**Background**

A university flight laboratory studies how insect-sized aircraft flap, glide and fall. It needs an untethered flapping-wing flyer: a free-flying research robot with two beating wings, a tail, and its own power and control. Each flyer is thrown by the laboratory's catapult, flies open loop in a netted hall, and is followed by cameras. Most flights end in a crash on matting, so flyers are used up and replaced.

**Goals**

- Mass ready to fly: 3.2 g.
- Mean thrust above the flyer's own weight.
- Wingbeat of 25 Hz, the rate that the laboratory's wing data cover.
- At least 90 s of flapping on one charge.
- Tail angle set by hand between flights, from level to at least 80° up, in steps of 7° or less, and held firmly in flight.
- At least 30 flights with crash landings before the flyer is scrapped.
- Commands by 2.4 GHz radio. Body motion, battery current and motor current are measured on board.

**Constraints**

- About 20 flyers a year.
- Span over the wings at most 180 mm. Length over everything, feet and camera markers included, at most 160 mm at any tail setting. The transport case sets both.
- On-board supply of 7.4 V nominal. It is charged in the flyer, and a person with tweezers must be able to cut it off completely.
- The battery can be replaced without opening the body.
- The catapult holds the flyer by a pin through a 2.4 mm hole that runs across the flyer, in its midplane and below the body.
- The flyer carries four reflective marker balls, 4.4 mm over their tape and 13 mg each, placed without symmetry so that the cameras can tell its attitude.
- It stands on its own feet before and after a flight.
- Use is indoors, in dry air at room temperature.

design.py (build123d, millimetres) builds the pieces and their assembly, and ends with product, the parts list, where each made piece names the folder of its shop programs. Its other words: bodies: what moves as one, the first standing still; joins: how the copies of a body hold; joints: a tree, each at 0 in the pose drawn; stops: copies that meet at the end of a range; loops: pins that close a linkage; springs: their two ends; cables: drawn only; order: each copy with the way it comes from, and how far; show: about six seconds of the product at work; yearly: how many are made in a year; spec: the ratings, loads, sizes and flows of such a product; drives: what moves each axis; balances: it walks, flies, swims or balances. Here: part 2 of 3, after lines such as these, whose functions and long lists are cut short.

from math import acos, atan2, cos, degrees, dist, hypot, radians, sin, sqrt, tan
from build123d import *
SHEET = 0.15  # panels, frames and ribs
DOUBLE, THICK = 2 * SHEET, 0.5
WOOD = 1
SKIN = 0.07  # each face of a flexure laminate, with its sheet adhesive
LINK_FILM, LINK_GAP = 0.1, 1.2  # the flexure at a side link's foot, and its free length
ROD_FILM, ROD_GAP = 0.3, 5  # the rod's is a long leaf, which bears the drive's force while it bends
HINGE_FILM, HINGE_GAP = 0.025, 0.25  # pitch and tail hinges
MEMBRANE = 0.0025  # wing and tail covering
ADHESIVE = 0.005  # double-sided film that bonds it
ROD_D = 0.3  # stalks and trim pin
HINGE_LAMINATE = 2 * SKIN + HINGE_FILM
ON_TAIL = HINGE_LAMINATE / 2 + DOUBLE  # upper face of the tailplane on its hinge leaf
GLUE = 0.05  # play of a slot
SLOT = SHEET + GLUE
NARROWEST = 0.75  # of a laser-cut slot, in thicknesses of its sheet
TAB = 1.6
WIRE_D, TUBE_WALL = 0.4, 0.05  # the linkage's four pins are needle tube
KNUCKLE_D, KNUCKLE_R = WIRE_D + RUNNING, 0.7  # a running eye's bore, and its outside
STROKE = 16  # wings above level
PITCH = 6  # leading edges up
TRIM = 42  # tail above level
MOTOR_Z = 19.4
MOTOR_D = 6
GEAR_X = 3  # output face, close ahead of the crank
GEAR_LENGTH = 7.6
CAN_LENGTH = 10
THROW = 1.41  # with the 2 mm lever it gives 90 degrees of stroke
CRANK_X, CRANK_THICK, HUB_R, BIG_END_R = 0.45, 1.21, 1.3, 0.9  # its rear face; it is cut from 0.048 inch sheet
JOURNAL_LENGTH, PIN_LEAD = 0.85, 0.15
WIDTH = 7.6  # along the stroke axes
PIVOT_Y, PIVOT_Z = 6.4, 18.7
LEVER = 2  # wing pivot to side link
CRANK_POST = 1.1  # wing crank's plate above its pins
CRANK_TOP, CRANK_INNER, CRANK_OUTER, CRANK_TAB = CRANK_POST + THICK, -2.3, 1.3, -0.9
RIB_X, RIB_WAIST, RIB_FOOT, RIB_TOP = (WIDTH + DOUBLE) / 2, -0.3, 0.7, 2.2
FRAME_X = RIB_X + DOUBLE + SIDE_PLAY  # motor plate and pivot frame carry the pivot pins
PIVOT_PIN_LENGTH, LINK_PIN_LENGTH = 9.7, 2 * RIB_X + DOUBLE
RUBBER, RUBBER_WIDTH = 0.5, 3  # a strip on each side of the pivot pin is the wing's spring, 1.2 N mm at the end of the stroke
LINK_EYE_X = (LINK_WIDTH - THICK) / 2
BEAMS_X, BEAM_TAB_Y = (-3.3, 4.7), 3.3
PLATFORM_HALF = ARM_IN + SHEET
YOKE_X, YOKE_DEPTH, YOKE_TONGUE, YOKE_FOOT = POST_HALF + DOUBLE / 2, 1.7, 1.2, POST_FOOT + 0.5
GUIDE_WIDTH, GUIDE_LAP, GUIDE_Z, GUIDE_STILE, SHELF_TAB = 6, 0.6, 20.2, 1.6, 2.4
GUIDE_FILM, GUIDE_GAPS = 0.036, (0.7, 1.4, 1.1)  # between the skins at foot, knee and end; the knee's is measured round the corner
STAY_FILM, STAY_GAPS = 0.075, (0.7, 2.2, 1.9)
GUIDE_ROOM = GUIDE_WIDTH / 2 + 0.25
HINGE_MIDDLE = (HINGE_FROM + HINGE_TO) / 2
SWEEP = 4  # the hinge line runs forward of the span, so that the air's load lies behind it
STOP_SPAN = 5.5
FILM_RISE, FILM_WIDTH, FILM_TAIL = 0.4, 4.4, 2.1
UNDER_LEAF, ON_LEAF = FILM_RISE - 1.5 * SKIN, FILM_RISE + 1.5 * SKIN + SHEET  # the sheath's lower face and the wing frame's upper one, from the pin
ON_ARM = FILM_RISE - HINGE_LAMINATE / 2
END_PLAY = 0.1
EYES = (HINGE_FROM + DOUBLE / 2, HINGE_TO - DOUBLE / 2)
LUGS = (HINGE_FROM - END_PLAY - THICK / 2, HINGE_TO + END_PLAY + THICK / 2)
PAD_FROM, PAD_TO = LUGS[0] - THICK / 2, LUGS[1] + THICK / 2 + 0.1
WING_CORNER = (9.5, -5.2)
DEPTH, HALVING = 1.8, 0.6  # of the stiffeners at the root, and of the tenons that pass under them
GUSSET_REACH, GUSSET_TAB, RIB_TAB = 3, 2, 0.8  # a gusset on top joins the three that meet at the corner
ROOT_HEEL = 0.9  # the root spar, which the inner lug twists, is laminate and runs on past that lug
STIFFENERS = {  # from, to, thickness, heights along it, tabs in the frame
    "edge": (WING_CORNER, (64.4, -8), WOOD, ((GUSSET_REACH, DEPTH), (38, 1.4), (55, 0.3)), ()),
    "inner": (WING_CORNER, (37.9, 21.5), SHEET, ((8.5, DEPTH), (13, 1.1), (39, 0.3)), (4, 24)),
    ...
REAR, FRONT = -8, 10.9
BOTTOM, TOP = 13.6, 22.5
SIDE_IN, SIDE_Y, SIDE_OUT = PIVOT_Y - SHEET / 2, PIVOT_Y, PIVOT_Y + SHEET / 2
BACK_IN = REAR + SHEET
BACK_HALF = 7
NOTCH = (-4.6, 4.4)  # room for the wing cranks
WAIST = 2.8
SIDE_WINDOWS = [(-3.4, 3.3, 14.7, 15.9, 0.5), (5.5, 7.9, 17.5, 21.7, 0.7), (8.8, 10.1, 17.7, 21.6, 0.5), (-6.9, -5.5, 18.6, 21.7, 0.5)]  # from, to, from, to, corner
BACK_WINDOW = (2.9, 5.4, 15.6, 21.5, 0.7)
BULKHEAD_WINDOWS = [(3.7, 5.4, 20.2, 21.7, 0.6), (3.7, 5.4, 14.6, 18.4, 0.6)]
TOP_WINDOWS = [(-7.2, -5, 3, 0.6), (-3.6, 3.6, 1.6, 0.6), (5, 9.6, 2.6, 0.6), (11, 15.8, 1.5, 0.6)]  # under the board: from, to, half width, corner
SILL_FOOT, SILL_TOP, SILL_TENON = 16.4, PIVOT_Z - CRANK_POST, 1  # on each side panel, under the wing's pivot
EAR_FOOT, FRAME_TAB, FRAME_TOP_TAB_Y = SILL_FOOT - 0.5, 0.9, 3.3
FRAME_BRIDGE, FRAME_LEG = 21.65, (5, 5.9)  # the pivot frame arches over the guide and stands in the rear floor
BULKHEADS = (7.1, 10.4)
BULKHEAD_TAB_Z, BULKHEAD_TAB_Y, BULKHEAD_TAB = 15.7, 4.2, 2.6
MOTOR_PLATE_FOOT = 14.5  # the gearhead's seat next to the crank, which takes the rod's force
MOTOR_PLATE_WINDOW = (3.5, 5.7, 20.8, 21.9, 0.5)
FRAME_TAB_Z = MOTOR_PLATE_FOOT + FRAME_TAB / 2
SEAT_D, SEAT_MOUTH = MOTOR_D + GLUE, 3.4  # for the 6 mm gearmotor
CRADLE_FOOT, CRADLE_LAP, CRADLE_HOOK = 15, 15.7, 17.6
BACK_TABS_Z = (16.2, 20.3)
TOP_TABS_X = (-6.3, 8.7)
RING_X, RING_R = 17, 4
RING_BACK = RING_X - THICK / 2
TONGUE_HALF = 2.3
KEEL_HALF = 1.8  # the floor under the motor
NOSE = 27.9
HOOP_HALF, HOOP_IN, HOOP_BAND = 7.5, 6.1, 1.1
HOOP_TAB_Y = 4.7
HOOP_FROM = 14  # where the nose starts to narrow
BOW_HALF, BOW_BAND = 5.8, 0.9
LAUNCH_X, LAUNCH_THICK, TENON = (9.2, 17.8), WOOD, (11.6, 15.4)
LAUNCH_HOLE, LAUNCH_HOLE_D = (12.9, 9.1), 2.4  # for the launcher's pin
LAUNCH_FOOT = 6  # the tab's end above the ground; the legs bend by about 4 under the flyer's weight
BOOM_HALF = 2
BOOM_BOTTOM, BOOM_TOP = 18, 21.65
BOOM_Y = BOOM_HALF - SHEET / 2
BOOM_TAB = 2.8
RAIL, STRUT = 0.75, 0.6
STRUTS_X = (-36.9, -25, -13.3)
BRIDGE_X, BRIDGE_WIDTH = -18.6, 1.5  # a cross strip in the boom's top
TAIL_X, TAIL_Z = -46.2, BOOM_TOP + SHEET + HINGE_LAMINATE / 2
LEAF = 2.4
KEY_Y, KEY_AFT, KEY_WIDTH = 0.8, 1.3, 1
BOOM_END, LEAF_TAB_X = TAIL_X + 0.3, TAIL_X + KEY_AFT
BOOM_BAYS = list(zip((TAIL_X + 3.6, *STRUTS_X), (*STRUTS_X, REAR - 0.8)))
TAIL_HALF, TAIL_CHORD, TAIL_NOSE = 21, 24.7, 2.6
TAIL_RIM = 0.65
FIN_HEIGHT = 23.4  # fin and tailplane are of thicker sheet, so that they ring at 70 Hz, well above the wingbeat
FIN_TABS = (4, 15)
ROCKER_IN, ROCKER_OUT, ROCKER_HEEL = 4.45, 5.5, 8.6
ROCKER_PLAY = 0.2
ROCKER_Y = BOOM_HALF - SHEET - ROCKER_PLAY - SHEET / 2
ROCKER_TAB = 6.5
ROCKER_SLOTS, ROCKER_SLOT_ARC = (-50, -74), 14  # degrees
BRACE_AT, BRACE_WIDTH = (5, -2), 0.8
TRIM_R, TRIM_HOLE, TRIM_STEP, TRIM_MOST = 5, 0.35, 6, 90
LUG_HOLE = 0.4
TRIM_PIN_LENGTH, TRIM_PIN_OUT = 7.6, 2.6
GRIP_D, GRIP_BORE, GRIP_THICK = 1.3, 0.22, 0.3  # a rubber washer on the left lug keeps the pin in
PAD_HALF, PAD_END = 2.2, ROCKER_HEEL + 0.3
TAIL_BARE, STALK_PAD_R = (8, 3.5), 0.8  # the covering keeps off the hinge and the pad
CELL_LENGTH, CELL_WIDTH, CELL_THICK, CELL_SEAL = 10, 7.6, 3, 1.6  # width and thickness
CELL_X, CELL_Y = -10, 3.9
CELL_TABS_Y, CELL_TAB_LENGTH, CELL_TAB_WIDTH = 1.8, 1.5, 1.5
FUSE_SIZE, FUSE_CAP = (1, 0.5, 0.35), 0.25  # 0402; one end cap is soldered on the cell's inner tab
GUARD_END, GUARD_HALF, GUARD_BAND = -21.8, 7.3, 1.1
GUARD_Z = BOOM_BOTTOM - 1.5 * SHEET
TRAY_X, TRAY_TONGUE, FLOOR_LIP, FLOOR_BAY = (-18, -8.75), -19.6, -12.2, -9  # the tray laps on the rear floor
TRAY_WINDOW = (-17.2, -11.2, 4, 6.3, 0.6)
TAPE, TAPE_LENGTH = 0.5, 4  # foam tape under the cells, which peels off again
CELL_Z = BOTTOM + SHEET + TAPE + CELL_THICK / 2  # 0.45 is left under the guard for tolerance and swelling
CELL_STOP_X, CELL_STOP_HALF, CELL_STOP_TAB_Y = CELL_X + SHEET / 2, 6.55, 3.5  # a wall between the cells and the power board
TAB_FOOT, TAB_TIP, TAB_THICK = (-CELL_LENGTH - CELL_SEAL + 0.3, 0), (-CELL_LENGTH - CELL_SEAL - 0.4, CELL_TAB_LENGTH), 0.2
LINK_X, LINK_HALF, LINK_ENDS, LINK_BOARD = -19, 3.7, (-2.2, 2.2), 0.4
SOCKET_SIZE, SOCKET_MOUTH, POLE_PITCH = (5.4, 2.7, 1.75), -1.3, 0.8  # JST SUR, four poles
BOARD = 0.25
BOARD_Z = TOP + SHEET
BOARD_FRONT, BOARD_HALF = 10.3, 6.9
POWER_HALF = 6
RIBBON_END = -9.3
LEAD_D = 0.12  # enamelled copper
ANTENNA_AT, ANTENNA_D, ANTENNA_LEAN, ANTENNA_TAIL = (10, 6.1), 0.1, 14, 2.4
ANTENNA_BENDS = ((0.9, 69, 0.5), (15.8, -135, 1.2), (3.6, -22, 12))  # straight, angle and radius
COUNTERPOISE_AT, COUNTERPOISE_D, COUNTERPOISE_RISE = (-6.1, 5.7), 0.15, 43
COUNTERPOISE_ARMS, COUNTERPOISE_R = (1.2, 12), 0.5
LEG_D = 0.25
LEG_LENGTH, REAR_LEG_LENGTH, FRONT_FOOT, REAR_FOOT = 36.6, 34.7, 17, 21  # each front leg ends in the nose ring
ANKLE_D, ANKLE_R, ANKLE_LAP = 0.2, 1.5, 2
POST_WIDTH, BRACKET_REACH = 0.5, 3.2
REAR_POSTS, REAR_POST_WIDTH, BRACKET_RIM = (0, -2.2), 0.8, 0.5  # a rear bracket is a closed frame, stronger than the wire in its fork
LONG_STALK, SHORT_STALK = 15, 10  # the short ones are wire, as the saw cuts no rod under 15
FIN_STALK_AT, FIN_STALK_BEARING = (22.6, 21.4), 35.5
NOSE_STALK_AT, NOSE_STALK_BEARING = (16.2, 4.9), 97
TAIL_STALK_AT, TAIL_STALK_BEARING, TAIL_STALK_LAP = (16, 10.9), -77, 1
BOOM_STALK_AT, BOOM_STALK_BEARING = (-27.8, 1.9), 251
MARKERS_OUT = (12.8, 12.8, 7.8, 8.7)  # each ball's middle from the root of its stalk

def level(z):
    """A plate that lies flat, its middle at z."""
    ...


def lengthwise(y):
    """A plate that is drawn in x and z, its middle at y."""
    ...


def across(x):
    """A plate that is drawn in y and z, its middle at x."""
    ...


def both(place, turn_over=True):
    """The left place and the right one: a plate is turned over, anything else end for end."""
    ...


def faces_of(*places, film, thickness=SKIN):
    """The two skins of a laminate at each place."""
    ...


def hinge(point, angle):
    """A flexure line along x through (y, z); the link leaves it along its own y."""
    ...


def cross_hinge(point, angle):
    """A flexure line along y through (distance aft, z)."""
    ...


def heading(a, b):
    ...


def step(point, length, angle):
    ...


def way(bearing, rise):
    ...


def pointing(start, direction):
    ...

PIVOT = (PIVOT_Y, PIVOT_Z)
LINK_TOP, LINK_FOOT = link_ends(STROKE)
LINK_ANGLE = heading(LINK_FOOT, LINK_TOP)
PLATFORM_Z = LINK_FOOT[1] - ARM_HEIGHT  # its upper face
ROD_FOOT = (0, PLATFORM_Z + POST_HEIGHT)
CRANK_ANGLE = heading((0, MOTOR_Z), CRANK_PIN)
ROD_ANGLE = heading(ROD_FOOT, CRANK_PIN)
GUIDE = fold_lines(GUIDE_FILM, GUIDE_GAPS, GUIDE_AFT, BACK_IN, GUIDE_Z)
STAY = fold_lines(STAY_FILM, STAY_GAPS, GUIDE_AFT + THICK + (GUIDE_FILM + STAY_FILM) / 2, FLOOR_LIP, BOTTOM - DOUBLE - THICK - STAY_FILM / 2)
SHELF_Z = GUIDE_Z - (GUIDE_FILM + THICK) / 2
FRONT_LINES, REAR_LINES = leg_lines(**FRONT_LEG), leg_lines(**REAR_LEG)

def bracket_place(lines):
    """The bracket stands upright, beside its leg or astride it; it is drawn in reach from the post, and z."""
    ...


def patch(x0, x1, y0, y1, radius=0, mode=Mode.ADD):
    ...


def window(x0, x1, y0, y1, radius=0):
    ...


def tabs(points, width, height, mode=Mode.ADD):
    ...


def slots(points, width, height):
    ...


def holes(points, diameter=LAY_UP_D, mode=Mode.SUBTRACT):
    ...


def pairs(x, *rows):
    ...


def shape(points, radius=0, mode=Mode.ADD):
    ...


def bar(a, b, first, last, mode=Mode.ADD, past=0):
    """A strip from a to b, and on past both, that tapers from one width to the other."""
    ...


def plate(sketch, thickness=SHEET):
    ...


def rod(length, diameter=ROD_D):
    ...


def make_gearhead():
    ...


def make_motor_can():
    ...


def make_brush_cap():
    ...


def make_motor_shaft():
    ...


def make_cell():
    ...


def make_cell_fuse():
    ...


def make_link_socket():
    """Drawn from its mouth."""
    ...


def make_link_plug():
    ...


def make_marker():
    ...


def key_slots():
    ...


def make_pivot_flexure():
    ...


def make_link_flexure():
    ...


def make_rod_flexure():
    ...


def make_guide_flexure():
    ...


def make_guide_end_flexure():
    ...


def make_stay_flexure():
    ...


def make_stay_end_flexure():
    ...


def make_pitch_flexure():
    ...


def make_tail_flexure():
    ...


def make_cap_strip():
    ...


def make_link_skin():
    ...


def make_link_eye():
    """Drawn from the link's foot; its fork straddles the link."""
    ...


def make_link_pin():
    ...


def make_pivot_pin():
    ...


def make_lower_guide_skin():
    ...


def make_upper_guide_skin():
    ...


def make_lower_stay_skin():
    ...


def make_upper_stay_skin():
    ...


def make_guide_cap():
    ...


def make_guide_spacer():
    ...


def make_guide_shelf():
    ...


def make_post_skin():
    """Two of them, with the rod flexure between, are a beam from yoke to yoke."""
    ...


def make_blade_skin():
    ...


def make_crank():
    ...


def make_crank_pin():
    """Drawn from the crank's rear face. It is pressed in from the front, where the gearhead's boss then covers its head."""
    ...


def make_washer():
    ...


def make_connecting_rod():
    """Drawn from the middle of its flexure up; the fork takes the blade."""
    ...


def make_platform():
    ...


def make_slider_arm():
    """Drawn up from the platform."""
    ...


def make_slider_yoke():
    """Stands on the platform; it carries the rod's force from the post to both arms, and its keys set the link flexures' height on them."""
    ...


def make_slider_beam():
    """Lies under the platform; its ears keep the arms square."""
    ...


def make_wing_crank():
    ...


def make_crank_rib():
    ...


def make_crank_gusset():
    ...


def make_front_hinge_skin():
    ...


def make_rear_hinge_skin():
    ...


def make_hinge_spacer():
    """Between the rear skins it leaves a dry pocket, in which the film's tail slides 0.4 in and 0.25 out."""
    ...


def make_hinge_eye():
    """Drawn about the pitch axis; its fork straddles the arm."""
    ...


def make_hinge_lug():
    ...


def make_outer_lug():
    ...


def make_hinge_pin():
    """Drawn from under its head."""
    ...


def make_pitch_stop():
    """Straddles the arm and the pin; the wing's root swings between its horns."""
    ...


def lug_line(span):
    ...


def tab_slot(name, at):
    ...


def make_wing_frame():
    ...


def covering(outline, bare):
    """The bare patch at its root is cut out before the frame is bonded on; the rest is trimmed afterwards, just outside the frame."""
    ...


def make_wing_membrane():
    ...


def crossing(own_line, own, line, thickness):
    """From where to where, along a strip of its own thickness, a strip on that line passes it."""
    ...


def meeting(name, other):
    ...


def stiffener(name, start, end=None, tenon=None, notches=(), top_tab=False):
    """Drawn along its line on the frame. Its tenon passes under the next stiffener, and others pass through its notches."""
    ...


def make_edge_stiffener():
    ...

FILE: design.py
def make_inner_stiffener():
    return stiffener("inner", meeting("inner", "edge")[1], notches=[meeting("inner", "root")], top_tab=True)


def make_outer_stiffener():
    front, back = meeting("outer", "edge")
    return stiffener("outer", back, tenon=(front + 0.2, back))


def make_root_stiffener():
    inner_lug, outer_lug = (crossing(STIFFENERS["root"][:2], THICK, lug_line(span), THICK) for span in LUGS)
    tenon = meeting("root", "inner")
    return stiffener("root", -ROOT_HEEL, tenon[0], tenon, [inner_lug, (outer_lug[0], meeting("root", "chord")[1])])


def make_chord_stiffener():
    tenon = meeting("chord", "root")
    return stiffener("chord", meeting("chord", "edge")[1], tenon[0], tenon, top_tab=True)


def make_corner_gusset():
    edge, inner, chord = (heading(*STIFFENERS[name][:2]) for name in ("edge", "inner", "chord"))
    with BuildSketch() as sketch:
        front = [step(step(WING_CORNER, reach, edge), WOOD / 2, edge - 90) for reach in (-0.4, GUSSET_REACH)]
        shape([*front, step(WING_CORNER, GUSSET_REACH, inner), step(step(WING_CORNER, GUSSET_REACH, chord), 0.35, chord + 90)])
        for name in ("inner", "chord"):
            tab_slot(name, GUSSET_TAB)
    return plate(sketch)


# Shell
def make_side_panel():
    """The two reliefs in its notch shut the pivot pin in."""
    with BuildSketch() as sketch:
        patch(BACK_IN, FRONT, BOTTOM, TOP)
        slots([(0, TOP)], 2 * FRAME_X + DOUBLE, 2 * (TOP - SILL_FOOT))
        slots(pairs(FRAME_X, SILL_FOOT), DOUBLE, 2 * (SILL_FOOT - EAR_FOOT))
        window(-PIVOT_PIN_LENGTH / 2, 0, PIVOT_Z + 1.3, TOP + 1)  # the wing's root swings through here
        tabs([(0, PIVOT_Z)], PIVOT_PIN_LENGTH + 2 * END_PLAY, WIRE_D + 2 * END_PLAY, Mode.SUBTRACT)
        tabs([(BACK_IN, z) for z in BACK_TABS_Z], 2 * SHEET, TAB)
        tabs([(x, TOP) for x in TOP_TABS_X], TAB, 2 * SHEET)
        slots([(x, BULKHEAD_TAB_Z) for x in BULKHEADS], SHEET, BULKHEAD_TAB)
        slots(pairs(FRAME_X, FRAME_TAB_Z), DOUBLE, FRAME_TAB)
        for sizes in SIDE_WINDOWS:
            window(*sizes)
    return plate(sketch)


def make_sill():
    """The rubber strips are glued on its faces; its shoulders space motor plate and pivot frame."""
    with BuildSketch() as sketch:
        patch(DOUBLE / 2 - FRAME_X, FRAME_X - DOUBLE / 2, SILL_FOOT, SILL_TOP)
        tabs([(0, SILL_FOOT + SILL_TENON / 2)], 2 * FRAME_X + DOUBLE, SILL_TENON)
    return plate(sketch, THICK)


def make_back_panel():
    with BuildSketch() as sketch:
        patch(0, BACK_HALF, BOTTOM, TOP)
        tabs([(BULKHEAD_TAB_Y, TOP)], TAB, 2 * SHEET)
        slots([(SIDE_Y, z) for z in BACK_TABS_Z], SHEET, TAB)
        slots([(BOOM_Y, (BOOM_BOTTOM + BOOM_TOP) / 2)], SHEET, BOOM_TAB)
        window(SIDE_OUT, BACK_HALF + 1, GUARD_Z - SLOT / 2, GUARD_Z + SLOT / 2)
        window(*BACK_WINDOW)
        mirror(about=Plane.YZ)
        slots([(0, SHELF_Z)], SHELF_TAB, THICK)
    return plate(sketch)


def motor_seat():
    holes([(0, MOTOR_Z)], SEAT_D)
    window(-SEAT_MOUTH / 2, SEAT_MOUTH / 2, MOTOR_Z, TOP + 1)
    window(-(DOUBLE + GLUE) / 2, (DOUBLE + GLUE) / 2, CRADLE_LAP, MOTOR_Z)


def make_bulkhead():
    with BuildSketch() as sketch:
        patch(0, SIDE_IN, BOTTOM, TOP)
        tabs([(SIDE_IN, BULKHEAD_TAB_Z)], 2 * SHEET, BULKHEAD_TAB)
        tabs([(BULKHEAD_TAB_Y, TOP), (BULKHEAD_TAB_Y, BOTTOM)], TAB, 2 * SHEET)
        slots([(HOOP_TAB_Y, MOTOR_Z)], TAB, DOUBLE)
        for sizes in BULKHEAD_WINDOWS:
            window(*sizes)
        mirror(about=Plane.YZ)
        motor_seat()
    return plate(sketch)


def pivot_ear():
    """It reaches through the side panel, with the pivot pin's bore and the sill's slot."""
    patch(SIDE_IN - 1, PIVOT_Y + KNUCKLE_R, EAR_FOOT, PIVOT_Z)
    holes([PIVOT], 2 * KNUCKLE_R, Mode.ADD)
    holes([PIVOT], KNUCKLE_D)
    slots([(PIVOT_Y, SILL_FOOT + SILL_TENON / 2)], THICK, SILL_TENON)
    tabs([(SIDE_IN, FRAME_TAB_Z)], 2 * SHEET, FRAME_TAB)
    tabs([(FRAME_TOP_TAB_Y, TOP)], TAB, 2 * SHEET)


def make_motor_plate():
    """It is solid along the link pins' way, and shuts them in from the front."""
    with BuildSketch() as sketch:
        patch(0, SIDE_IN, MOTOR_PLATE_FOOT, TOP)
        pivot_ear()
        window(*MOTOR_PLATE_WINDOW)
        mirror(about=Plane.YZ)
        motor_seat()
    return plate(sketch, DOUBLE)


def make_pivot_frame():
    """It shuts the link pins in from behind; its shoulders slope, to let the wings' roots pass."""
    inner = PIVOT_Y - LEVER - 0.5
    with BuildSketch() as sketch:
        shape([(0, FRAME_BRIDGE), (GUIDE_ROOM, FRAME_BRIDGE), (inner, FRAME_BRIDGE - 1), (inner, SILL_TOP), (FRAME_LEG[0], EAR_FOOT), (FRAME_LEG[0], BOTTOM), (SIDE_IN, BOTTOM),
               (SIDE_IN, PIVOT_Z), (PIVOT_Y, PIVOT_Z + KNUCKLE_R), (FRAME_TOP_TAB_Y + TAB / 2 + 0.2, TOP), (0, TOP)])
        patch(*FRAME_LEG, BOTTOM - DOUBLE, BOTTOM)
        pivot_ear()
        mirror(about=Plane.YZ)
    return plate(sketch, DOUBLE)


def make_motor_cradle():
    """Lies under the gearhead and spaces its three seats; the gearhead's face stops on the hook."""
    with BuildSketch() as sketch:
        patch(GEAR_X, FRONT, CRADLE_FOOT, MOTOR_Z - SEAT_D / 2)
        patch(GEAR_X - 0.45, GEAR_X, CRADLE_FOOT, CRADLE_HOOK)
        for x, thickness in ((FRAME_X, DOUBLE), *((x, SHEET) for x in BULKHEADS)):
            window(x - (thickness + GLUE) / 2, x + (thickness + GLUE) / 2, 0, CRADLE_LAP)
    return plate(sketch, DOUBLE)


def make_nose_ring():
    with BuildSketch() as sketch:
        with Locations((0, MOTOR_Z)):
            Circle(RING_R)
            Rectangle(2 * HOOP_IN - 0.4, 1.2)
        patch(-0.7, 0.7, MOTOR_Z, MOTOR_Z + BOW_HALF)
        shape([(-KEEL_HALF, BOTTOM), (KEEL_HALF, BOTTOM), (RING_R, 15), (RING_R, MOTOR_Z), (-RING_R, MOTOR_Z), (-RING_R, 15)])
        for side in (1, -1):
            window(-(DOUBLE + GLUE) / 2, (DOUBLE + GLUE) / 2, MOTOR_Z + side * (BOW_HALF - BOW_BAND), MOTOR_Z + side * (BOW_HALF + 1))
        holes([(0, MOTOR_Z)], SEAT_D)
        for leg in both(FRONT_LINES["leg"], False):  # each front leg passes through, aslant
            along = Plane(leg).z_dir
            at = leg.position + along * ((RING_X - leg.position.X) / along.X)
            length = (LEG_D + GLUE + THICK * hypot(along.Y, along.Z)) / abs(along.X)
            with Locations((at.Y, at.Z)):
                SlotOverall(length, NARROWEST * THICK, rotation=heading((0, 0), (along.Y, along.Z)), mode=Mode.SUBTRACT)
    return plate(sketch, THICK)


def bracket_slots(lines, reaches, width):
    """Slots for a leg bracket's tabs, on both sides."""
    for place in both(bracket_place(lines)):
        for reach in reaches:
            at = (place * Pos(reach, 0, 0)).position
            along = Plane(place).x_dir
            with Locations((at.X, at.Y)):
                Rectangle(width + GLUE, lines["bracket"] + GLUE, rotation=heading((0, 0), (along.X, along.Y)), mode=Mode.SUBTRACT)


def make_nose_hoop():
    with BuildSketch() as sketch:
        with Locations((HOOP_FROM, 0)):
            Ellipse(NOSE - HOOP_FROM, HOOP_HALF)
            Ellipse(NOSE - HOOP_BAND - HOOP_FROM, HOOP_IN, mode=Mode.SUBTRACT)
        window(-NOSE, HOOP_FROM, -NOSE, NOSE)
        face = BULKHEADS[1] + SHEET / 2
        for side in (1, -1):
            half = [(HOOP_FROM, HOOP_HALF), (9.4, HOOP_HALF - 0.3), (9.4, SIDE_OUT), (FRONT, SIDE_OUT), (FRONT, SIDE_IN - GLUE), (face, SIDE_IN - GLUE),
                    (face, MOTOR_D / 2 + 0.1), (RING_BACK, MOTOR_D / 2 + 0.1), (RING_BACK, HOOP_IN + 0.3)]
            shape([(x, side * y) for x, y in half])
            tabs([(face, side * HOOP_TAB_Y)], 2 * SHEET, TAB)
            window(face + 0.9, RING_X - 0.8, side * (MOTOR_D / 2), side * HOOP_IN, 0.6)
            window(face + 0.9, RING_X - 0.8, 0, side * (MOTOR_D / 2 + 1))
        window(NOSE - HOOP_BAND / 2, NOSE + 1, -(DOUBLE + GLUE) / 2, (DOUBLE + GLUE) / 2)
        bracket_slots(FRONT_LINES, [0], POST_WIDTH)
    return plate(sketch, DOUBLE)


def make_nose_bow():
    """The upright hoop, drawn about the motor's axis."""
    start = RING_X - 0.6
    with BuildSketch() as sketch:
        for inset, mode in ((0, Mode.ADD), (BOW_BAND, Mode.SUBTRACT)):
            with BuildLine():
                half, tip = BOW_HALF - inset, NOSE - inset * HOOP_BAND / BOW_BAND
                Polyline((RING_X + 0.6, -half), (start, -half), (start, half), (RING_X + 0.6, half))
                for side in (1, -1):
                    Bezier((RING_X + 0.6, side * half), (tip - 5.6, side * half), (tip, side * half * 0.4), (tip, 0))
            make_face(mode=mode)
        window(NOSE - 2 * HOOP_BAND, NOSE - HOOP_BAND / 2, -(DOUBLE + GLUE) / 2, (DOUBLE + GLUE) / 2)
    return plate(sketch, DOUBLE)


def waisted(rear_half, front_half, front):
    """The plan that top panel and control board share: cut away over the wing cranks, with a tongue over the motor."""
    with BuildSketch() as sketch:
        with BuildLine():
            middle = sum(NOTCH) / 2
            Polyline((NOTCH[0], rear_half), (REAR, rear_half), (REAR, 0), (RING_BACK, 0), (RING_BACK, TONGUE_HALF), (front, TONGUE_HALF), (front, front_half), (NOTCH[1], front_half))
            ThreePointArc((NOTCH[1], front_half), (middle, WAIST), (NOTCH[0], rear_half))
        make_face()
        mirror(about=Plane.XZ)
    return sketch.sketch


def make_top_panel():
    with BuildSketch() as sketch:
        add(waisted(SIDE_OUT, SIDE_OUT, FRONT))
        slots([(x, side * SIDE_Y) for x in TOP_TABS_X for side in (1, -1)], TAB, SHEET)
        slots([(x, side * BULKHEAD_TAB_Y) for x in (*BULKHEADS, REAR + SHEET / 2) for side in (1, -1)], SHEET, TAB)
        slots(pairs(FRAME_X, FRAME_TOP_TAB_Y, -FRAME_TOP_TAB_Y), DOUBLE, TAB)
        for start, end, half, corner in TOP_WINDOWS:
            window(start, end, -half, half, corner)
    return plate(sketch)


def make_front_floor():
    with BuildSketch() as sketch:
        shape([(BULKHEADS[0] - 0.5, 0), (BULKHEADS[0] - 0.5, SIDE_OUT), (FRONT, SIDE_OUT), (FRONT, 3.2), (FRONT + 1, KEEL_HALF), (LAUNCH_X[1], KEEL_HALF), (LAUNCH_X[1], 0)])
        patch(FRAME_X, FRONT, SIDE_IN - 0.7, SIDE_OUT)  # laps under the side panels
        slots([(x, BULKHEAD_TAB_Y) for x in BULKHEADS], SHEET, TAB)
        window(BULKHEADS[0] + 0.6, BULKHEADS[1] - 0.6, 1.4, 5.4, 0.6)
        mirror(about=Plane.XZ)
        slots([(sum(TENON) / 2, 0)], TENON[1] - TENON[0], LAUNCH_THICK)
    return plate(sketch)


def cell_stop_slots():
    tabs([(CELL_STOP_X, side * CELL_STOP_TAB_Y) for side in (1, -1)], NARROWEST * DOUBLE, TAB + GLUE, Mode.SUBTRACT)


def make_rear_floor():
    """It carries the rear legs and the stay, which swings in its bay."""
    front = DOUBLE / 2 - FRAME_X
    with BuildSketch() as sketch:
        shape([(FLOOR_LIP, 0), (FLOOR_BAY, 0), (FLOOR_BAY, GUIDE_ROOM), (REAR + 1.6, GUIDE_ROOM), (front, FRAME_LEG[0] - 0.5), (front, BACK_HALF), (CELL_X + 0.5, BACK_HALF),
               (FLOOR_LIP, GUIDE_ROOM + 1)])
        patch(front, -WIDTH / 2 + 1, FRAME_LEG[1] + GLUE / 2, BACK_HALF)  # laps under the side panel
        slots([(-FRAME_X, sum(FRAME_LEG) / 2)], DOUBLE, FRAME_LEG[1] - FRAME_LEG[0])
        mirror(about=Plane.XZ)
        bracket_slots(REAR_LINES, REAR_POSTS, REAR_POST_WIDTH)
        cell_stop_slots()
    return plate(sketch, DOUBLE)


def make_launcher_tab():
    under = BOTTOM - SHEET
    with BuildSketch() as sketch:
        shape([(LAUNCH_X[0] - 0.4, under), (LAUNCH_X[0], LAUNCH_FOOT + 0.4), (LAUNCH_X[1] - 2, LAUNCH_FOOT), (LAUNCH_X[1] - 0.6, LAUNCH_FOOT), (LAUNCH_X[1], under)])
        patch(*TENON, under, BOTTOM + 0.8)
        with Locations(LAUNCH_HOLE):
            Circle(LAUNCH_HOLE_D / 2, mode=Mode.SUBTRACT)
    return plate(sketch, LAUNCH_THICK)


# Battery mount
def make_guard():
    with BuildSketch() as sketch:
        with Locations((CELL_X, 0)):
            Ellipse(CELL_X - GUARD_END, GUARD_HALF)
            Ellipse(CELL_X - GUARD_END - 1.6 * GUARD_BAND, GUARD_HALF - GUARD_BAND, mode=Mode.SUBTRACT)
        window(CELL_X, NOSE, -NOSE, NOSE)
        for side in (1, -1):
            patch(CELL_X, REAR, side * (GUARD_HALF - GUARD_BAND), side * GUARD_HALF)
            patch(REAR, REAR + 1.6, side * SIDE_OUT, side * GUARD_HALF)  # a finger through the back panel's notch, against the side
        slots([(CELL_STOP_X, 0)], SHEET, 2 * CELL_STOP_HALF)
    return plate(sketch)


def make_cell_tray():
    with BuildSketch() as sketch:
        patch(*TRAY_X, 0, GUARD_HALF)
        patch(TRAY_TONGUE, TRAY_X[0], 0, LINK_HALF)  # for the link board
        window(*TRAY_WINDOW)
        mirror(about=Plane.XZ)
        cell_stop_slots()
    return plate(sketch)


def make_cell_stop():
    """Drops through the guard's notches until its ears lie on the guard; its tabs pin the tray to the floor."""
    with BuildSketch() as sketch:
        patch(-CELL_STOP_HALF, CELL_STOP_HALF, BOTTOM + SHEET, GUARD_Z + SHEET / 2)
        for side in (1, -1):
            patch(side * (CELL_STOP_HALF - 0.8), side * GUARD_HALF, GUARD_Z + SHEET / 2, GUARD_Z + 0.5)
        tabs(pairs(CELL_STOP_TAB_Y, BOTTOM), TAB, 2 * DOUBLE)
    return plate(sketch)


def make_cell_tape():
    with BuildSketch() as sketch:
        RectangleRounded(TAPE_LENGTH, 2 * GUARD_HALF - 1, 0.5)
    return plate(sketch, TAPE)


# Boom
def make_boom_side():
    lug = TAIL_Z - TRIM_R - 1
    with BuildSketch() as sketch:
        shape([(REAR, BOOM_BOTTOM), (REAR, BOOM_TOP), (BOOM_END, BOOM_TOP), (TAIL_X - 0.75, BOOM_BOTTOM + 0.3), (TAIL_X - 0.75, lug), (TAIL_X + 0.85, lug), (TAIL_X + 2.2, BOOM_BOTTOM)])
        tabs([(REAR, (BOOM_BOTTOM + BOOM_TOP) / 2)], 1.2, BOOM_TAB)
        window(BACK_IN, 0, SHELF_Z - THICK / 2 - GLUE, GUIDE_Z + SHEET + GLUE)  # for the guide's end
        tabs([(x, z) for x in STRUTS_X for z in (BOOM_BOTTOM, BOOM_TOP)], TAB, 2 * SHEET)
        patch(LEAF_TAB_X - KEY_WIDTH / 2, LEAF_TAB_X + KEY_WIDTH / 2, BOOM_TOP - 0.4, BOOM_TOP + 0.6, 0.25)
        for start, end in BOOM_BAYS:
            window(start + STRUT / 2, end - STRUT / 2, BOOM_BOTTOM + RAIL, BOOM_TOP - RAIL, 0.3)
        shape([(TAIL_X + 0.6, BOOM_TOP - RAIL), (TAIL_X - 0.15, BOOM_BOTTOM + 0.5), (TAIL_X + 2.8, BOOM_BOTTOM + 0.5), (TAIL_X + 2.8, BOOM_TOP - RAIL)], 0.2, Mode.SUBTRACT)
        with Locations((TAIL_X, TAIL_Z - TRIM_R)):
            Circle(LUG_HOLE / 2, mode=Mode.SUBTRACT)
    return plate(sketch)


def make_boom_top():
    with BuildSketch() as sketch:
        patch(BOOM_END, REAR, -BOOM_HALF, BOOM_HALF)
        slots([(x, side * BOOM_Y) for x in STRUTS_X for side in (1, -1)], TAB, SHEET)
        slots([(LEAF_TAB_X, side * BOOM_Y) for side in (1, -1)], KEY_WIDTH, SHEET)
        slots([(TAIL_X + TRIM_R, side * BOOM_Y) for side in (1, -1)], 1.5, 2 * (BOOM_Y - ROCKER_Y + ROCKER_PLAY) + SHEET)  # the rockers' tips come up here
        for start, end in BOOM_BAYS:
            half = BOOM_HALF - RAIL - 0.15 * (start < STRUTS_X[0])
            window(start + STRUT / 2, end - STRUT / 2, -half, half, 0.3)
        tabs([(BRIDGE_X, 0)], BRIDGE_WIDTH, 2 * BOOM_HALF)
    return plate(sketch)


def make_boom_bottom():
    with BuildSketch() as sketch:
        tongue = ROCKER_Y - SHEET / 2 - ROCKER_PLAY
        patch(TAIL_X + 4.6, REAR, -BOOM_HALF, BOOM_HALF)
        patch(TAIL_X + 0.3, TAIL_X + 4.6, -tongue, tongue)
        slots([(x, side * BOOM_Y) for x in STRUTS_X for side in (1, -1)], TAB, SHEET)
        for start, end in BOOM_BAYS:
            window(max(start, TAIL_X + 5.4) + STRUT / 2, end - STRUT / 2, RAIL - BOOM_HALF, BOOM_HALF - RAIL, 0.3)
    return plate(sketch)


# Tail
def make_boom_leaf():
    with BuildSketch() as sketch:
        patch(-BOOM_HALF, BOOM_HALF, -LEAF, -HINGE_GAP / 2)
        slots([(side * BOOM_Y, -KEY_AFT) for side in (1, -1)], SHEET, KEY_WIDTH)
    return plate(sketch, SKIN)


def make_tail_leaf():
    with BuildSketch() as sketch:
        patch(SLOT - BOOM_HALF, BOOM_HALF - SLOT, HINGE_GAP / 2, LEAF)
        slots(key_slots(), SHEET, KEY_WIDTH)
    return plate(sketch, SKIN)


def make_tail_key():
    with BuildSketch() as sketch:
        patch(KEY_AFT - KEY_WIDTH / 2, KEY_AFT + KEY_WIDTH / 2, -0.35, 0.4)
        with Locations((KEY_AFT, 0.4)):
            Circle(KEY_WIDTH / 2)
        patch(KEY_AFT - 0.85, KEY_AFT + 0.85, -0.45, -HINGE_LAMINATE / 2)
    return plate(sketch)


def half_oval(inset):
    with BuildSketch() as sketch:
        with Locations((0, TAIL_CHORD)):
            Ellipse(TAIL_HALF - inset, TAIL_CHORD - TAIL_NOSE - inset)
        window(-NOSE, NOSE, TAIL_CHORD - inset, 3 * TAIL_CHORD)
    return sketch.sketch


def quarter_oval(inset):
    with BuildSketch() as sketch:
        with Locations((TAIL_CHORD, 0)):
            Ellipse(TAIL_CHORD - TAIL_NOSE - inset, FIN_HEIGHT - inset)
        patch(0, TAIL_CHORD - inset, inset, 2 * FIN_HEIGHT, mode=Mode.INTERSECT)
    return sketch.sketch


def make_tailplane():
    with BuildSketch() as sketch:
        add(half_oval(0))
        add(half_oval(TAIL_RIM), mode=Mode.SUBTRACT)
        patch(-0.5, 0.5, TAIL_NOSE, TAIL_CHORD)
        patch(-PAD_HALF, PAD_HALF, TAIL_NOSE, PAD_END, 0.5)
        shape([(-1.7, 0.35), (1.7, 0.35), (2.4, 1.8), (7, 4), (6.6, 4.3), (2, 4), (-2, 4), (-6.6, 4.3), (-7, 4), (-2.4, 1.8)])
        holes([TAIL_STALK_AT], 2 * STALK_PAD_R, Mode.ADD)
        slots([(0, aft) for aft in FIN_TABS], THICK, TAB)
        tabs(key_slots(), NARROWEST * DOUBLE, KEY_WIDTH + GLUE, Mode.SUBTRACT)
        tabs(pairs(ROCKER_Y, ROCKER_TAB), NARROWEST * DOUBLE, TAB + GLUE, Mode.SUBTRACT)
    return plate(sketch, DOUBLE)


def tail_bare():
    with BuildSketch() as sketch:
        patch(-TAIL_BARE[0], TAIL_BARE[0], 0, TAIL_BARE[1])
        patch(-PAD_HALF + 0.2, PAD_HALF - 0.2, 0, PAD_END - 0.2)
    return sketch.sketch


def make_tail_membrane():
    with BuildSketch() as sketch:
        add(half_oval(0))
        holes([TAIL_STALK_AT], 2 * STALK_PAD_R, Mode.ADD)
    return covering(sketch.sketch, tail_bare())


def make_fin():
    with BuildSketch() as sketch:
        add(quarter_oval(0))
        add(quarter_oval(TAIL_RIM), mode=Mode.SUBTRACT)
        tabs([(aft, 0) for aft in FIN_TABS], TAB, 2 * DOUBLE)
        shape([(TAIL_CHORD - 1.8, FIN_HEIGHT - 0.4), (TAIL_CHORD - 0.3, FIN_HEIGHT - 0.4), (TAIL_CHORD - 0.3, FIN_HEIGHT - 1.9)])
    return plate(sketch, THICK)


def fin_bare():
    with BuildSketch() as sketch:
        patch(TAIL_NOSE - 1, TAIL_CHORD + 1, -1.5, 0)
    return sketch.sketch


def make_fin_membrane():
    return covering(quarter_oval(0), fin_bare())

def make_rocker():
    """Drawn about the trim flexure, aft to the right."""
    top, tip = HINGE_LAMINATE / 2, -90 - TRIM_MOST - 4.5
    heel = -degrees(acos(ROCKER_OUT / ROCKER_HEEL))
    with BuildSketch() as sketch:
        with BuildLine():
            ThreePointArc(step((0, 0), ROCKER_OUT, tip), (0, -ROCKER_OUT), step((0, 0), ROCKER_OUT, heel))
            Polyline(step((0, 0), ROCKER_OUT, heel), (ROCKER_HEEL, 0), (ROCKER_HEEL, top), (ROCKER_IN, top), (ROCKER_IN, 0))
            ThreePointArc((ROCKER_IN, 0), (0, -ROCKER_IN), step((0, 0), ROCKER_IN, tip))
            Line(step((0, 0), ROCKER_IN, tip), step((0, 0), ROCKER_OUT, tip))
        make_face()
        tabs([(ROCKER_TAB, top)], TAB, 2 * DOUBLE)
        with PolarLocations(TRIM_R, TRIM_MOST // TRIM_STEP + 1, -90 - TRIM_MOST, TRIM_MOST, endpoint=True):
            Circle(TRIM_HOLE / 2, mode=Mode.SUBTRACT)
        for start in ROCKER_SLOTS:
            SlotArc(CenterArc((0, 0), TRIM_R, start, ROCKER_SLOT_ARC, mode=Mode.PRIVATE), 0.5, mode=Mode.SUBTRACT)
        slots([BRACE_AT], BRACE_WIDTH, SHEET)
        window(4.75, 5.25, -1.3, -0.3)
        shape([(5.55, -0.3), (5.55, -1.3), (6.75, -0.3)], 0.1, Mode.SUBTRACT)
        shape([(7.2, -0.3), (5.75, -1.5), (6.05, -1.7), (7.75, -0.3)], 0.1, Mode.SUBTRACT)
    return plate(sketch)


def make_rocker_brace():
    with BuildSketch() as sketch:
        Rectangle(2 * ROCKER_Y - SHEET, BRACE_WIDTH + 1.2)
        Rectangle(2 * ROCKER_Y + SHEET, BRACE_WIDTH)
    return plate(sketch)


def make_trim_pin():
    return rod(TRIM_PIN_LENGTH)


def make_pin_grip():
    with BuildSketch() as sketch:
        Circle(GRIP_D / 2)
        Circle(GRIP_BORE / 2, mode=Mode.SUBTRACT)
    return plate(sketch, GRIP_THICK)


# Legs
def on_leg(lines, reach):
    return reach, lines["post"].Z - reach * tan(radians(lines["slope"]))


def make_front_bracket():
    """A strip along the leg, and the post that it hangs by; its shoulders bear under the nose hoop."""
    seat = MOTOR_Z - DOUBLE / 2
    with BuildSketch() as sketch:
        bar(on_leg(FRONT_LINES, 0), on_leg(FRONT_LINES, -BRACKET_REACH), 0.4, 0.4)
        patch(-POST_WIDTH / 2, POST_WIDTH / 2, on_leg(FRONT_LINES, 0)[1] - 0.6, seat + 0.45)
        shape([(-0.75, seat), (0.75, seat), (0.75, seat - 0.25), (0, seat - 1.15), (-0.75, seat - 0.25)])
    return plate(sketch, FRONT_LINES["bracket"])


def make_rear_bracket():
    """Its top bears under the rear floor, and the leg goes into its fork as far as the end."""
    seat, outer, inner = BOTTOM - DOUBLE, REAR_POSTS[0] + REAR_POST_WIDTH / 2, REAR_POSTS[1] - REAR_POST_WIDTH / 2
    tip = REAR_LINES["leg"] * Pos(0, 0, REAR_LEG_LENGTH)
    mouth, end = on_leg(REAR_LINES, outer), tuple((bracket_place(REAR_LINES).inverse() * tip).position)[:2]
    with BuildSketch() as sketch:
        shape([mouth, on_leg(REAR_LINES, inner), (inner, seat), (outer, seat)])
        bar(mouth, step(end, BRACKET_RIM, heading(mouth, end)), LEG_D + 2 * BRACKET_RIM, LEG_D + 2 * BRACKET_RIM)
        tabs([(reach, seat) for reach in REAR_POSTS], REAR_POST_WIDTH, 2 * DOUBLE)
        window(inner + REAR_POST_WIDTH, outer - REAR_POST_WIDTH, end[1] + BRACKET_RIM, seat - BRACKET_RIM, 0.6)
        bar(on_leg(REAR_LINES, outer + 1), end, LEG_D + GLUE, LEG_D + GLUE, Mode.SUBTRACT)
    return plate(sketch, REAR_LINES["bracket"])


def bent_wire(diameter, radius, arms, bend):
    """Comes in along x and turns toward -y about the origin."""
    with BuildPart() as part:
        with BuildLine() as path:
            FilletPolyline((-arms[0], 0), (0, 0), step((0, 0), arms[1], -bend), radius=radius)
        with BuildSketch(Plane.YZ.offset(-arms[0])):
            Circle(diameter / 2)
        sweep(path=path.wire())
    return part.part


def make_front_ankle():
    return bent_wire(ANKLE_D, ANKLE_R, FRONT_LINES["arms"], FRONT_LINES["bend"])


def make_rear_ankle():
    return bent_wire(ANKLE_D, ANKLE_R, REAR_LINES["arms"], REAR_LINES["bend"])


def make_leg():
    return rod(LEG_LENGTH, LEG_D)


def make_rear_leg():
    return rod(REAR_LEG_LENGTH, LEG_D)


def make_front_foot():
    return rod(FRONT_FOOT, LEG_D)


def make_rear_foot():
    return rod(REAR_FOOT, LEG_D)


# Marker stalks and antenna
def make_long_stalk():
    return rod(LONG_STALK)


def make_short_stalk():
    return rod(SHORT_STALK)


def make_antenna():
    """Drawn from the end of its foot, which lies along x."""
    with BuildPart() as part:
        with BuildLine() as path:
            at, along = Vector(), Vector(1, 0)
            for straight, angle, radius in ANTENNA_BENDS:
                line = Line(at, at + along * straight)
                arc = JernArc(line @ 1, along, radius, angle)
                at, along = arc @ 1, arc % 1
            Line(at, at + along * ANTENNA_TAIL)
        with BuildSketch(Plane.YZ):
            Circle(ANTENNA_D / 2)
        sweep(path=path.wire())
    return part.part


def make_counterpoise():
    return bent_wire(COUNTERPOISE_D, COUNTERPOISE_R, COUNTERPOISE_ARMS, COUNTERPOISE_RISE)


# Boards
def make_control_board():
    with BuildPart() as part:
        with BuildSketch() as sketch:
            add(waisted(SIDE_OUT, BOARD_HALF, BOARD_FRONT))
            patch(RIBBON_END, REAR, BOOM_HALF + 0.2, SIDE_OUT)  # root of the ribbon
            fillet(sketch.vertices(), 0.5)
        extrude(amount=BOARD)
    return part.part


def make_power_board():
    """Seen from behind; it stands round the boom's root."""
    with BuildPart() as part:
        with BuildSketch() as sketch:
            patch(-POWER_HALF, POWER_HALF, BOTTOM + 0.1, TOP - 0.1)
            window(-BOOM_HALF - 0.2, BOOM_HALF + 0.2, GUARD_Z - 0.1, TOP + 1)
            fillet(sketch.vertices(), 0.5)
        extrude(amount=BOARD)
    return part.part


def make_link_board():
    with BuildPart() as part:
        with BuildSketch():
            patch(-LINK_HALF, LINK_HALF, *LINK_ENDS, 0.5)
        extrude(amount=LINK_BOARD)
    return part.part


# Places
motor = across(GEAR_X) * Pos(0, MOTOR_Z)
crank = hinge((0, MOTOR_Z), CRANK_ANGLE)
rod_link = hinge(ROD_FOOT, ROD_ANGLE)
wing_crank = hinge(PIVOT, STROKE) * Rot(0, 0, 90)
side_link = hinge(LINK_FOOT, LINK_ANGLE)
pitch_axis = wing_crank * Pos(HINGE_MIDDLE, 0, CRANK_TOP - ON_ARM) * Rot(0, 0, -SWEEP)
wing_leaf = pitch_axis * Rot(-PITCH, 0, 0)
pitch_film, sheath = pitch_axis * level(FILM_RISE), wing_leaf * level(FILM_RISE)
wing = wing_leaf * Rot(0, 0, SWEEP) * Pos(-HINGE_MIDDLE, 0)
boom_end = cross_hinge((-TAIL_X, TAIL_Z), 0)
tail = cross_hinge((-TAIL_X, TAIL_Z), TRIM)
fin = tail * level(ON_TAIL) * across(0)
control_board = level(BOARD_Z)
power_board = Location(Plane((REAR, 0, 0), x_dir=(0, -1, 0), z_dir=(-1, 0, 0)))
cells = [Pos(CELL_X, side * CELL_Y, CELL_Z) for side in (1, -1)]
link_board = Location(Plane((LINK_X, 0, BOTTOM), x_dir=(0, 1, 0), z_dir=(0, 0, -1)))
link_mouth = link_board * Pos(0, SOCKET_MOUTH, LINK_BOARD)
tab_back = Pos(CELL_X, 0, CELL_Z) * cross_hinge((-TAB_FOOT[0], TAB_FOOT[1]), 180 - heading(TAB_FOOT, TAB_TIP)) * Pos(0, CELL_TAB_LENGTH / 2, -TAB_THICK / 2) * Rot(180, 0, 0)
fuses = [tab_back * Pos(side * (CELL_Y - CELL_TABS_Y + (CELL_TAB_WIDTH + FUSE_SIZE[0]) / 2 - FUSE_CAP), 0) for side in (1, -1)]
antenna = Pos(*ANTENNA_AT, BOARD_Z + BOARD + ANTENNA_D / 2) * Rot(ANTENNA_LEAN, 0, 0) * Location(Plane((0, 0, 0), (-1, 0, 0), (0, 1, 0)))
stalks = [
    fin * pointing((*FIN_STALK_AT, (THICK + ROD_D) / 2), way(FIN_STALK_BEARING, 0)),
    pointing((*NOSE_STALK_AT, MOTOR_Z + (DOUBLE + ROD_D) / 2), way(NOSE_STALK_BEARING, 0)),
    tail * pointing((*step(TAIL_STALK_AT, -TAIL_STALK_LAP, TAIL_STALK_BEARING), ON_TAIL + ROD_D / 2), way(TAIL_STALK_BEARING, 0)),
    pointing((*BOOM_STALK_AT, BOOM_TOP + SHEET + ROD_D / 2), way(BOOM_STALK_BEARING, 0)),
]
markers = [stalk * level(out) for stalk, out in zip(stalks, MARKERS_OUT)]


def pair(place):
    """A part of the transmission on the left, and the same part turned round for the right."""
    return [place, Rot(0, 0, 180) * place]


def stiffener_places(name):
    a, b, *_ = STIFFENERS[name]
    return both(wing * Pos(*a, ON_LEAF) * Rot(0, 0, heading(a, b)) * lengthwise(0))


def on_hinge(place, spans):
    """Plates across the pitch axis: the left wing's, then the right wing's."""
    return [both(place * across(span - HINGE_MIDDLE))[side] for side in (0, 1) for span in spans]


def on_lap(lines, end, face, thickness):
    """A strip on one face of a fold's lap, at its foot or its end."""
    along = -lines["gaps"][0] - GUIDE_LAP if end == "foot" else lines["gaps"][2] + GUIDE_LAP
    return lines[end] * Pos(0, along / 2, face * (lines["film"] + thickness) / 2)


def rubber_places():
    """Outside and inside the left pivot pin, then the right one."""
    strips = [hinge(step(PIVOT, face * (THICK + RUBBER) / 2 / cos(radians(STROKE / 2)), STROKE / 2), 90) for face in (1, -1)]
    return [pair(strip)[side] for side in (0, 1) for strip in strips]


def pin_places(point, length):
    return pair(across(-length / 2) * Pos(*point))


def copies(piece, places):
    return [place * piece for place in places]


if __name__ == "__main__":
    assembly = Compound(children=[
        motor * make_gearhead(),  # Gearhead-1
        motor * level(GEAR_LENGTH) * make_motor_can(),  # Motor can-1
        motor * level(GEAR_LENGTH + CAN_LENGTH) * make_brush_cap(),  # Brush cap-1
        crank * across(CRANK_X) * make_motor_shaft(),  # Motor shaft-1
        crank * across(CRANK_X + CRANK_THICK / 2) * make_crank(),  # Crank-1
        crank * across(CRANK_X) * Pos(THROW, 0) * make_crank_pin(),  # Crank pin-1
        crank * across(CRANK_X - JOURNAL_LENGTH - SHEET / 2) * Pos(THROW, 0) * make_washer(),  # Washer-1
        rod_link * lengthwise(0) * Rot(-90, 0, 0) * Rot(0, 90, 0) * make_connecting_rod(),  # Connecting rod-1
        *copies(make_blade_skin(), faces_of(rod_link, film=ROD_FILM, thickness=SHEET)),  # Blade skin
        hinge(ROD_FOOT, 90) * make_rod_flexure(),  # Rod flexure-1
        *copies(make_post_skin(), faces_of(hinge(ROD_FOOT, -90), film=ROD_FILM, thickness=DOUBLE)),  # Post skin
        level(PLATFORM_Z - SHEET / 2) * make_platform(),  # Platform-1
        *copies(make_slider_arm(), both(level(PLATFORM_Z) * lengthwise(PLATFORM_HALF - SHEET / 2))),  # Slider arm
        *copies(make_slider_yoke(), [level(PLATFORM_Z) * across(side * YOKE_X) for side in (1, -1)]),  # Slider yoke
        *copies(make_slider_beam(), [level(PLATFORM_Z) * across(x) for x in BEAMS_X]),  # Slider beam
        GUIDE["foot"] * make_guide_flexure(),  # Guide flexure-1
        GUIDE["last"] * make_guide_end_flexure(),  # Guide end flexure-1
        STAY["foot"] * make_stay_flexure(),  # Stay flexure-1
        STAY["last"] * make_stay_end_flexure(),  # Stay end flexure-1
        *copies(make_lower_guide_skin(), faces_of(GUIDE["lower"], film=GUIDE_FILM)),  # Lower guide skin
        *copies(make_upper_guide_skin(), faces_of(GUIDE["upper"], film=GUIDE_FILM)),  # Upper guide skin
        *copies(make_lower_stay_skin(), faces_of(STAY["lower"], film=STAY_FILM)),  # Lower stay skin
        *copies(make_upper_stay_skin(), faces_of(STAY["upper"], film=STAY_FILM)),  # Upper stay skin
        *copies(make_guide_cap(), [on_lap(lines, end, face, SHEET) for lines, face in ((GUIDE, 1), (STAY, -1)) for end in ("foot", "end")]),  # Guide cap
        *copies(make_guide_spacer(), [on_lap(STAY, end, 1, THICK) for end in ("foot", "end")]),  # Guide spacer
        on_lap(GUIDE, "end", -1, THICK) * make_guide_shelf(),  # Guide shelf-1
        *copies(make_link_flexure(), pair(hinge(LINK_FOOT, 90))),  # Link flexure
        *copies(make_link_skin(), faces_of(*pair(side_link), film=LINK_FILM)),  # Link skin
        *copies(make_cap_strip(), faces_of(*pair(hinge(LINK_FOOT, -90)), film=LINK_FILM)[1::2]),  # Cap strip
        *copies(make_link_eye(), [link * across(end * LINK_EYE_X) for link in pair(side_link) for end in (1, -1)]),  # Link eye
        *copies(make_link_pin(), pin_places(LINK_TOP, LINK_PIN_LENGTH)),  # Link pin
        *copies(make_pivot_pin(), pin_places(PIVOT, PIVOT_PIN_LENGTH)),  # Pivot pin
        *copies(make_pivot_flexure(), rubber_places()),  # Pivot flexure
        *copies(make_wing_crank(), both(wing_crank * level(CRANK_POST + THICK / 2))),  # Wing crank
        *copies(make_crank_rib(), both(wing_crank * lengthwise(-RIB_X))),  # Crank rib
        *copies(make_crank_gusset(), both(wing_crank * lengthwise(RIB_X))),  # Crank gusset
        *copies(make_pitch_flexure(), both(pitch_film * Pos(0, FILM_RISE * tan(radians(PITCH / 2))), False)),  # Pitch flexure
        *copies(make_front_hinge_skin(), faces_of(*both(pitch_film, False), film=HINGE_FILM)),  # Front hinge skin
        *copies(make_rear_hinge_skin(), faces_of(*both(sheath, False), film=SKIN)),  # Rear hinge skin
        *copies(make_hinge_spacer(), both(sheath, False)),  # Hinge spacer
        *copies(make_pitch_stop(), on_hinge(pitch_axis, [STOP_SPAN])),  # Pitch stop
        *copies(make_hinge_eye(), on_hinge(pitch_axis, EYES)),  # Hinge eye
        *copies(make_hinge_lug(), on_hinge(wing_leaf, LUGS[:1])),  # Hinge lug
        *copies(make_outer_lug(), on_hinge(wing_leaf, LUGS[1:])),  # Outer lug
        *copies(make_hinge_pin(), both(wing_leaf * pointing((PAD_FROM - HINGE_MIDDLE, 0, 0), (1, 0, 0)), False)),  # Hinge pin
        *copies(make_wing_frame(), both(wing * level(ON_LEAF - SHEET / 2))),  # Wing frame
        *copies(make_wing_membrane(), both(wing * level(ON_LEAF - SHEET - ADHESIVE - MEMBRANE / 2))),  # Wing membrane
        *copies(make_edge_stiffener(), stiffener_places("edge")),  # Edge stiffener
        *copies(make_inner_stiffener(), stiffener_places("inner")),  # Inner stiffener
        *copies(make_outer_stiffener(), stiffener_places("outer")),  # Outer stiffener
        *copies(make_root_stiffener(), stiffener_places("root")),  # Root stiffener
        *copies(make_chord_stiffener(), stiffener_places("chord")),  # Chord stiffener
        *copies(make_corner_gusset(), both(wing * level(ON_LEAF + DEPTH + SHEET / 2))),  # Corner gusset
        *copies(make_sill(), both(lengthwise(PIVOT_Y))),  # Sill
        *copies(make_side_panel(), both(lengthwise(SIDE_Y))),  # Side panel
        across(REAR + SHEET / 2) * make_back_panel(),  # Back panel-1
        *copies(make_bulkhead(), [across(x) for x in BULKHEADS]),  # Bulkhead
        across(FRAME_X) * make_motor_plate(),  # Motor plate-1
        across(-FRAME_X) * make_pivot_frame(),  # Pivot frame-1
        lengthwise(0) * make_motor_cradle(),  # Motor cradle-1
        across(RING_X) * make_nose_ring(),  # Nose ring-1
        level(TOP + SHEET / 2) * make_top_panel(),  # Top panel-1
        level(BOTTOM - SHEET / 2) * make_front_floor(),  # Front floor-1
        level(BOTTOM - DOUBLE / 2) * make_rear_floor(),  # Rear floor-1
        level(MOTOR_Z) * make_nose_hoop(),  # Nose hoop-1
        level(MOTOR_Z) * lengthwise(0) * make_nose_bow(),  # Nose bow-1
        lengthwise(0) * make_launcher_tab(),  # Launcher tab-1
        control_board * make_control_board(),  # Control board-1
        power_board * make_power_board(),  # Power board-1
        antenna * make_antenna(),  # Antenna-1
        Location(Plane((*COUNTERPOISE_AT, BOARD_Z + BOARD + COUNTERPOISE_D / 2), (-1, 0, 0), (0, -1, 0))) * make_counterpoise(),  # Counterpoise-1
        level(GUARD_Z) * make_guard(),  # Guard-1
        level(BOTTOM + SHEET / 2) * make_cell_tray(),  # Cell tray-1
        across(CELL_STOP_X) * make_cell_stop(),  # Cell stop-1
        Pos(CELL_X - CELL_LENGTH / 2, 0, BOTTOM + SHEET + TAPE / 2) * make_cell_tape(),  # Cell tape-1
        *copies(make_cell(), cells),  # Cell
        *copies(make_cell_fuse(), fuses),  # Cell fuse
        link_board * make_link_board(),  # Link board-1
        link_mouth * make_link_socket(),  # Link socket-1
        link_mouth * make_link_plug(),  # Link plug-1
        *copies(make_boom_side(), both(lengthwise(BOOM_Y))),  # Boom side
        level(BOOM_TOP + SHEET / 2) * make_boom_top(),  # Boom top-1
        level(BOOM_BOTTOM - SHEET / 2) * make_boom_bottom(),  # Boom bottom-1
        boom_end * make_tail_flexure(),  # Tail flexure-1
        *copies(make_boom_leaf(), faces_of(boom_end, film=HINGE_FILM)),  # Boom leaf
        *copies(make_tail_leaf(), faces_of(tail, film=HINGE_FILM)),  # Tail leaf
        *copies(make_tail_key(), [tail * across(side * KEY_Y) for side in (1, -1)]),  # Tail key
        tail * level(ON_TAIL - DOUBLE / 2) * make_tailplane(),  # Tailplane-1
        tail * level(ON_TAIL - DOUBLE - ADHESIVE - MEMBRANE / 2) * make_tail_membrane(),  # Tail membrane-1
        fin * make_fin(),  # Fin-1
        fin * level(-ADHESIVE - (THICK + MEMBRANE) / 2) * make_fin_membrane(),  # Fin membrane-1
        *copies(make_rocker(), [tail * across(side * ROCKER_Y) for side in (1, -1)]),  # Rocker
        tail * Pos(0, *BRACE_AT) * make_rocker_brace(),  # Rocker brace-1
        pointing((TAIL_X, -BOOM_HALF - TRIM_PIN_OUT, TAIL_Z - TRIM_R), (0, 1, 0)) * make_trim_pin(),  # Trim pin-1
        lengthwise(BOOM_HALF + GRIP_THICK / 2) * Pos(TAIL_X, TAIL_Z - TRIM_R) * make_pin_grip(),  # Pin grip-1
        *copies(make_front_bracket(), both(bracket_place(FRONT_LINES))),  # Front bracket
        *copies(make_rear_bracket(), both(bracket_place(REAR_LINES))),  # Rear bracket
        *copies(make_leg(), both(FRONT_LINES["leg"], False)),  # Leg
        *copies(make_rear_leg(), both(REAR_LINES["leg"], False)),  # Rear leg
        *copies(make_front_ankle(), both(FRONT_LINES["wire"])),  # Front ankle
        *copies(make_rear_ankle(), both(REAR_LINES["wire"])),  # Rear ankle
        *copies(make_front_foot(), both(FRONT_LINES["foot"], False)),  # Front foot
        *copies(make_rear_foot(), both(REAR_LINES["foot"], False)),  # Rear foot
        *copies(make_long_stalk(), stalks[:2]),  # Long stalk
        *copies(make_short_stalk(), stalks[2:]),  # Short stalk
        *copies(make_marker(), markers),  # Marker
    ])


def named(piece, *numbers):
    return [f"{piece}-{n}" for n in numbers or (1,)]


def made(material, finish, *names, **more):
    return {name: {"folder": name.lower().replace(" ", "_"), "material": material, "finish": finish, **more} for name in names}


def glued(first, *others):
    return [[first, other, "glue"] for other in others]


def put(copy, direction=None, travel=12):
    return {"put": [copy] if isinstance(copy, str) else copy, **({"from": list(direction), "travel": travel} if direction else {})}


def group(name, *steps):
    return {"group": name, "steps": list(steps)}


def normal(place):
    return Plane(place).z_dir


def axis_of(place):
    p = Plane(place)
    return {"at": list(p.origin), "axis": list(p.x_dir)}


def flexure_joint(name, on, moves, place, film, **more):
    return {"name": name, "type": "hinge", "on": on, "moves": moves, **axis_of(place), "flexes": film, **more}


def lead(finish, *points):
    """An enamelled wire on the frame, in a smooth line through the points."""
    p = [Vector(point) for point in points]
    headings = [(after - before).normalized() for before, after in zip(p[:1] + p, p[1:] + p[-1:])]
    return {"d": LEAD_D, "finish": finish, "through": [["frame", list(at), list(along)] for at, along in zip(p, headings)]}


BLACK, AMBER = "#16222b plastic", "#d9a520 plastic"
GEARMOTOR = "planetary gear motor 6 mm, coreless, 25:1, 6.1 V, 0.2 A, 1500 rpm"
LINK_PLUG = "keyed connector JST SUR, 4 poles at 0.8 mm, with spring contacts, 0.5 A: header SM04B-SURS-TF and plug 04SUR-32S"
UP, DOWN, AHEAD, AFT, LEFT, RIGHT = Vector(0, 0, 1), Vector(0, 0, -1), Vector(1, 0, 0), Vector(-1, 0, 0), Vector(0, 1, 0), Vector(0, -1, 0)

pieces = {
    "Gearhead": {"bought": GEARMOTOR, "finish": "black plastic", "material": "PBT-GF30", "grams": 0.25},
    "Motor can": {"bought": GEARMOTOR, "finish": "chrome", "material": "steel DC01", "grams": 0.9},
    "Brush cap": {"bought": GEARMOTOR, "finish": "#c9b47c plastic", "material": "PBT-GF30", "grams": 0.04},
    "Motor shaft": {"bought": GEARMOTOR, "finish": "black plastic", "material": "PA6-GF30", "grams": 0.027},
    "Cell": {"bought": "lithium polymer pouch cell 3.7 V, 8 mAh", "finish": "aluminium", "grams": 0.377},
    "Cell fuse": {"bought": "chip fuse 0402, 0.5 A, 32 V", "finish": "#3f8f6a plastic", "grams": 0.001},
    "Link socket": {"bought": LINK_PLUG, "finish": "#e8e0c8 plastic", "material": "PA6-GF30", "grams": 0.028},
    "Link plug": {"bought": LINK_PLUG, "finish": "#e8e0c8 plastic", "material": "PA6-GF30", "grams": 0.018},
    "Marker": {"bought": "retroreflective motion capture marker ball, 4 mm", "finish": "#b4b2b0 plastic", "material": "PS", "grams": 0.013},
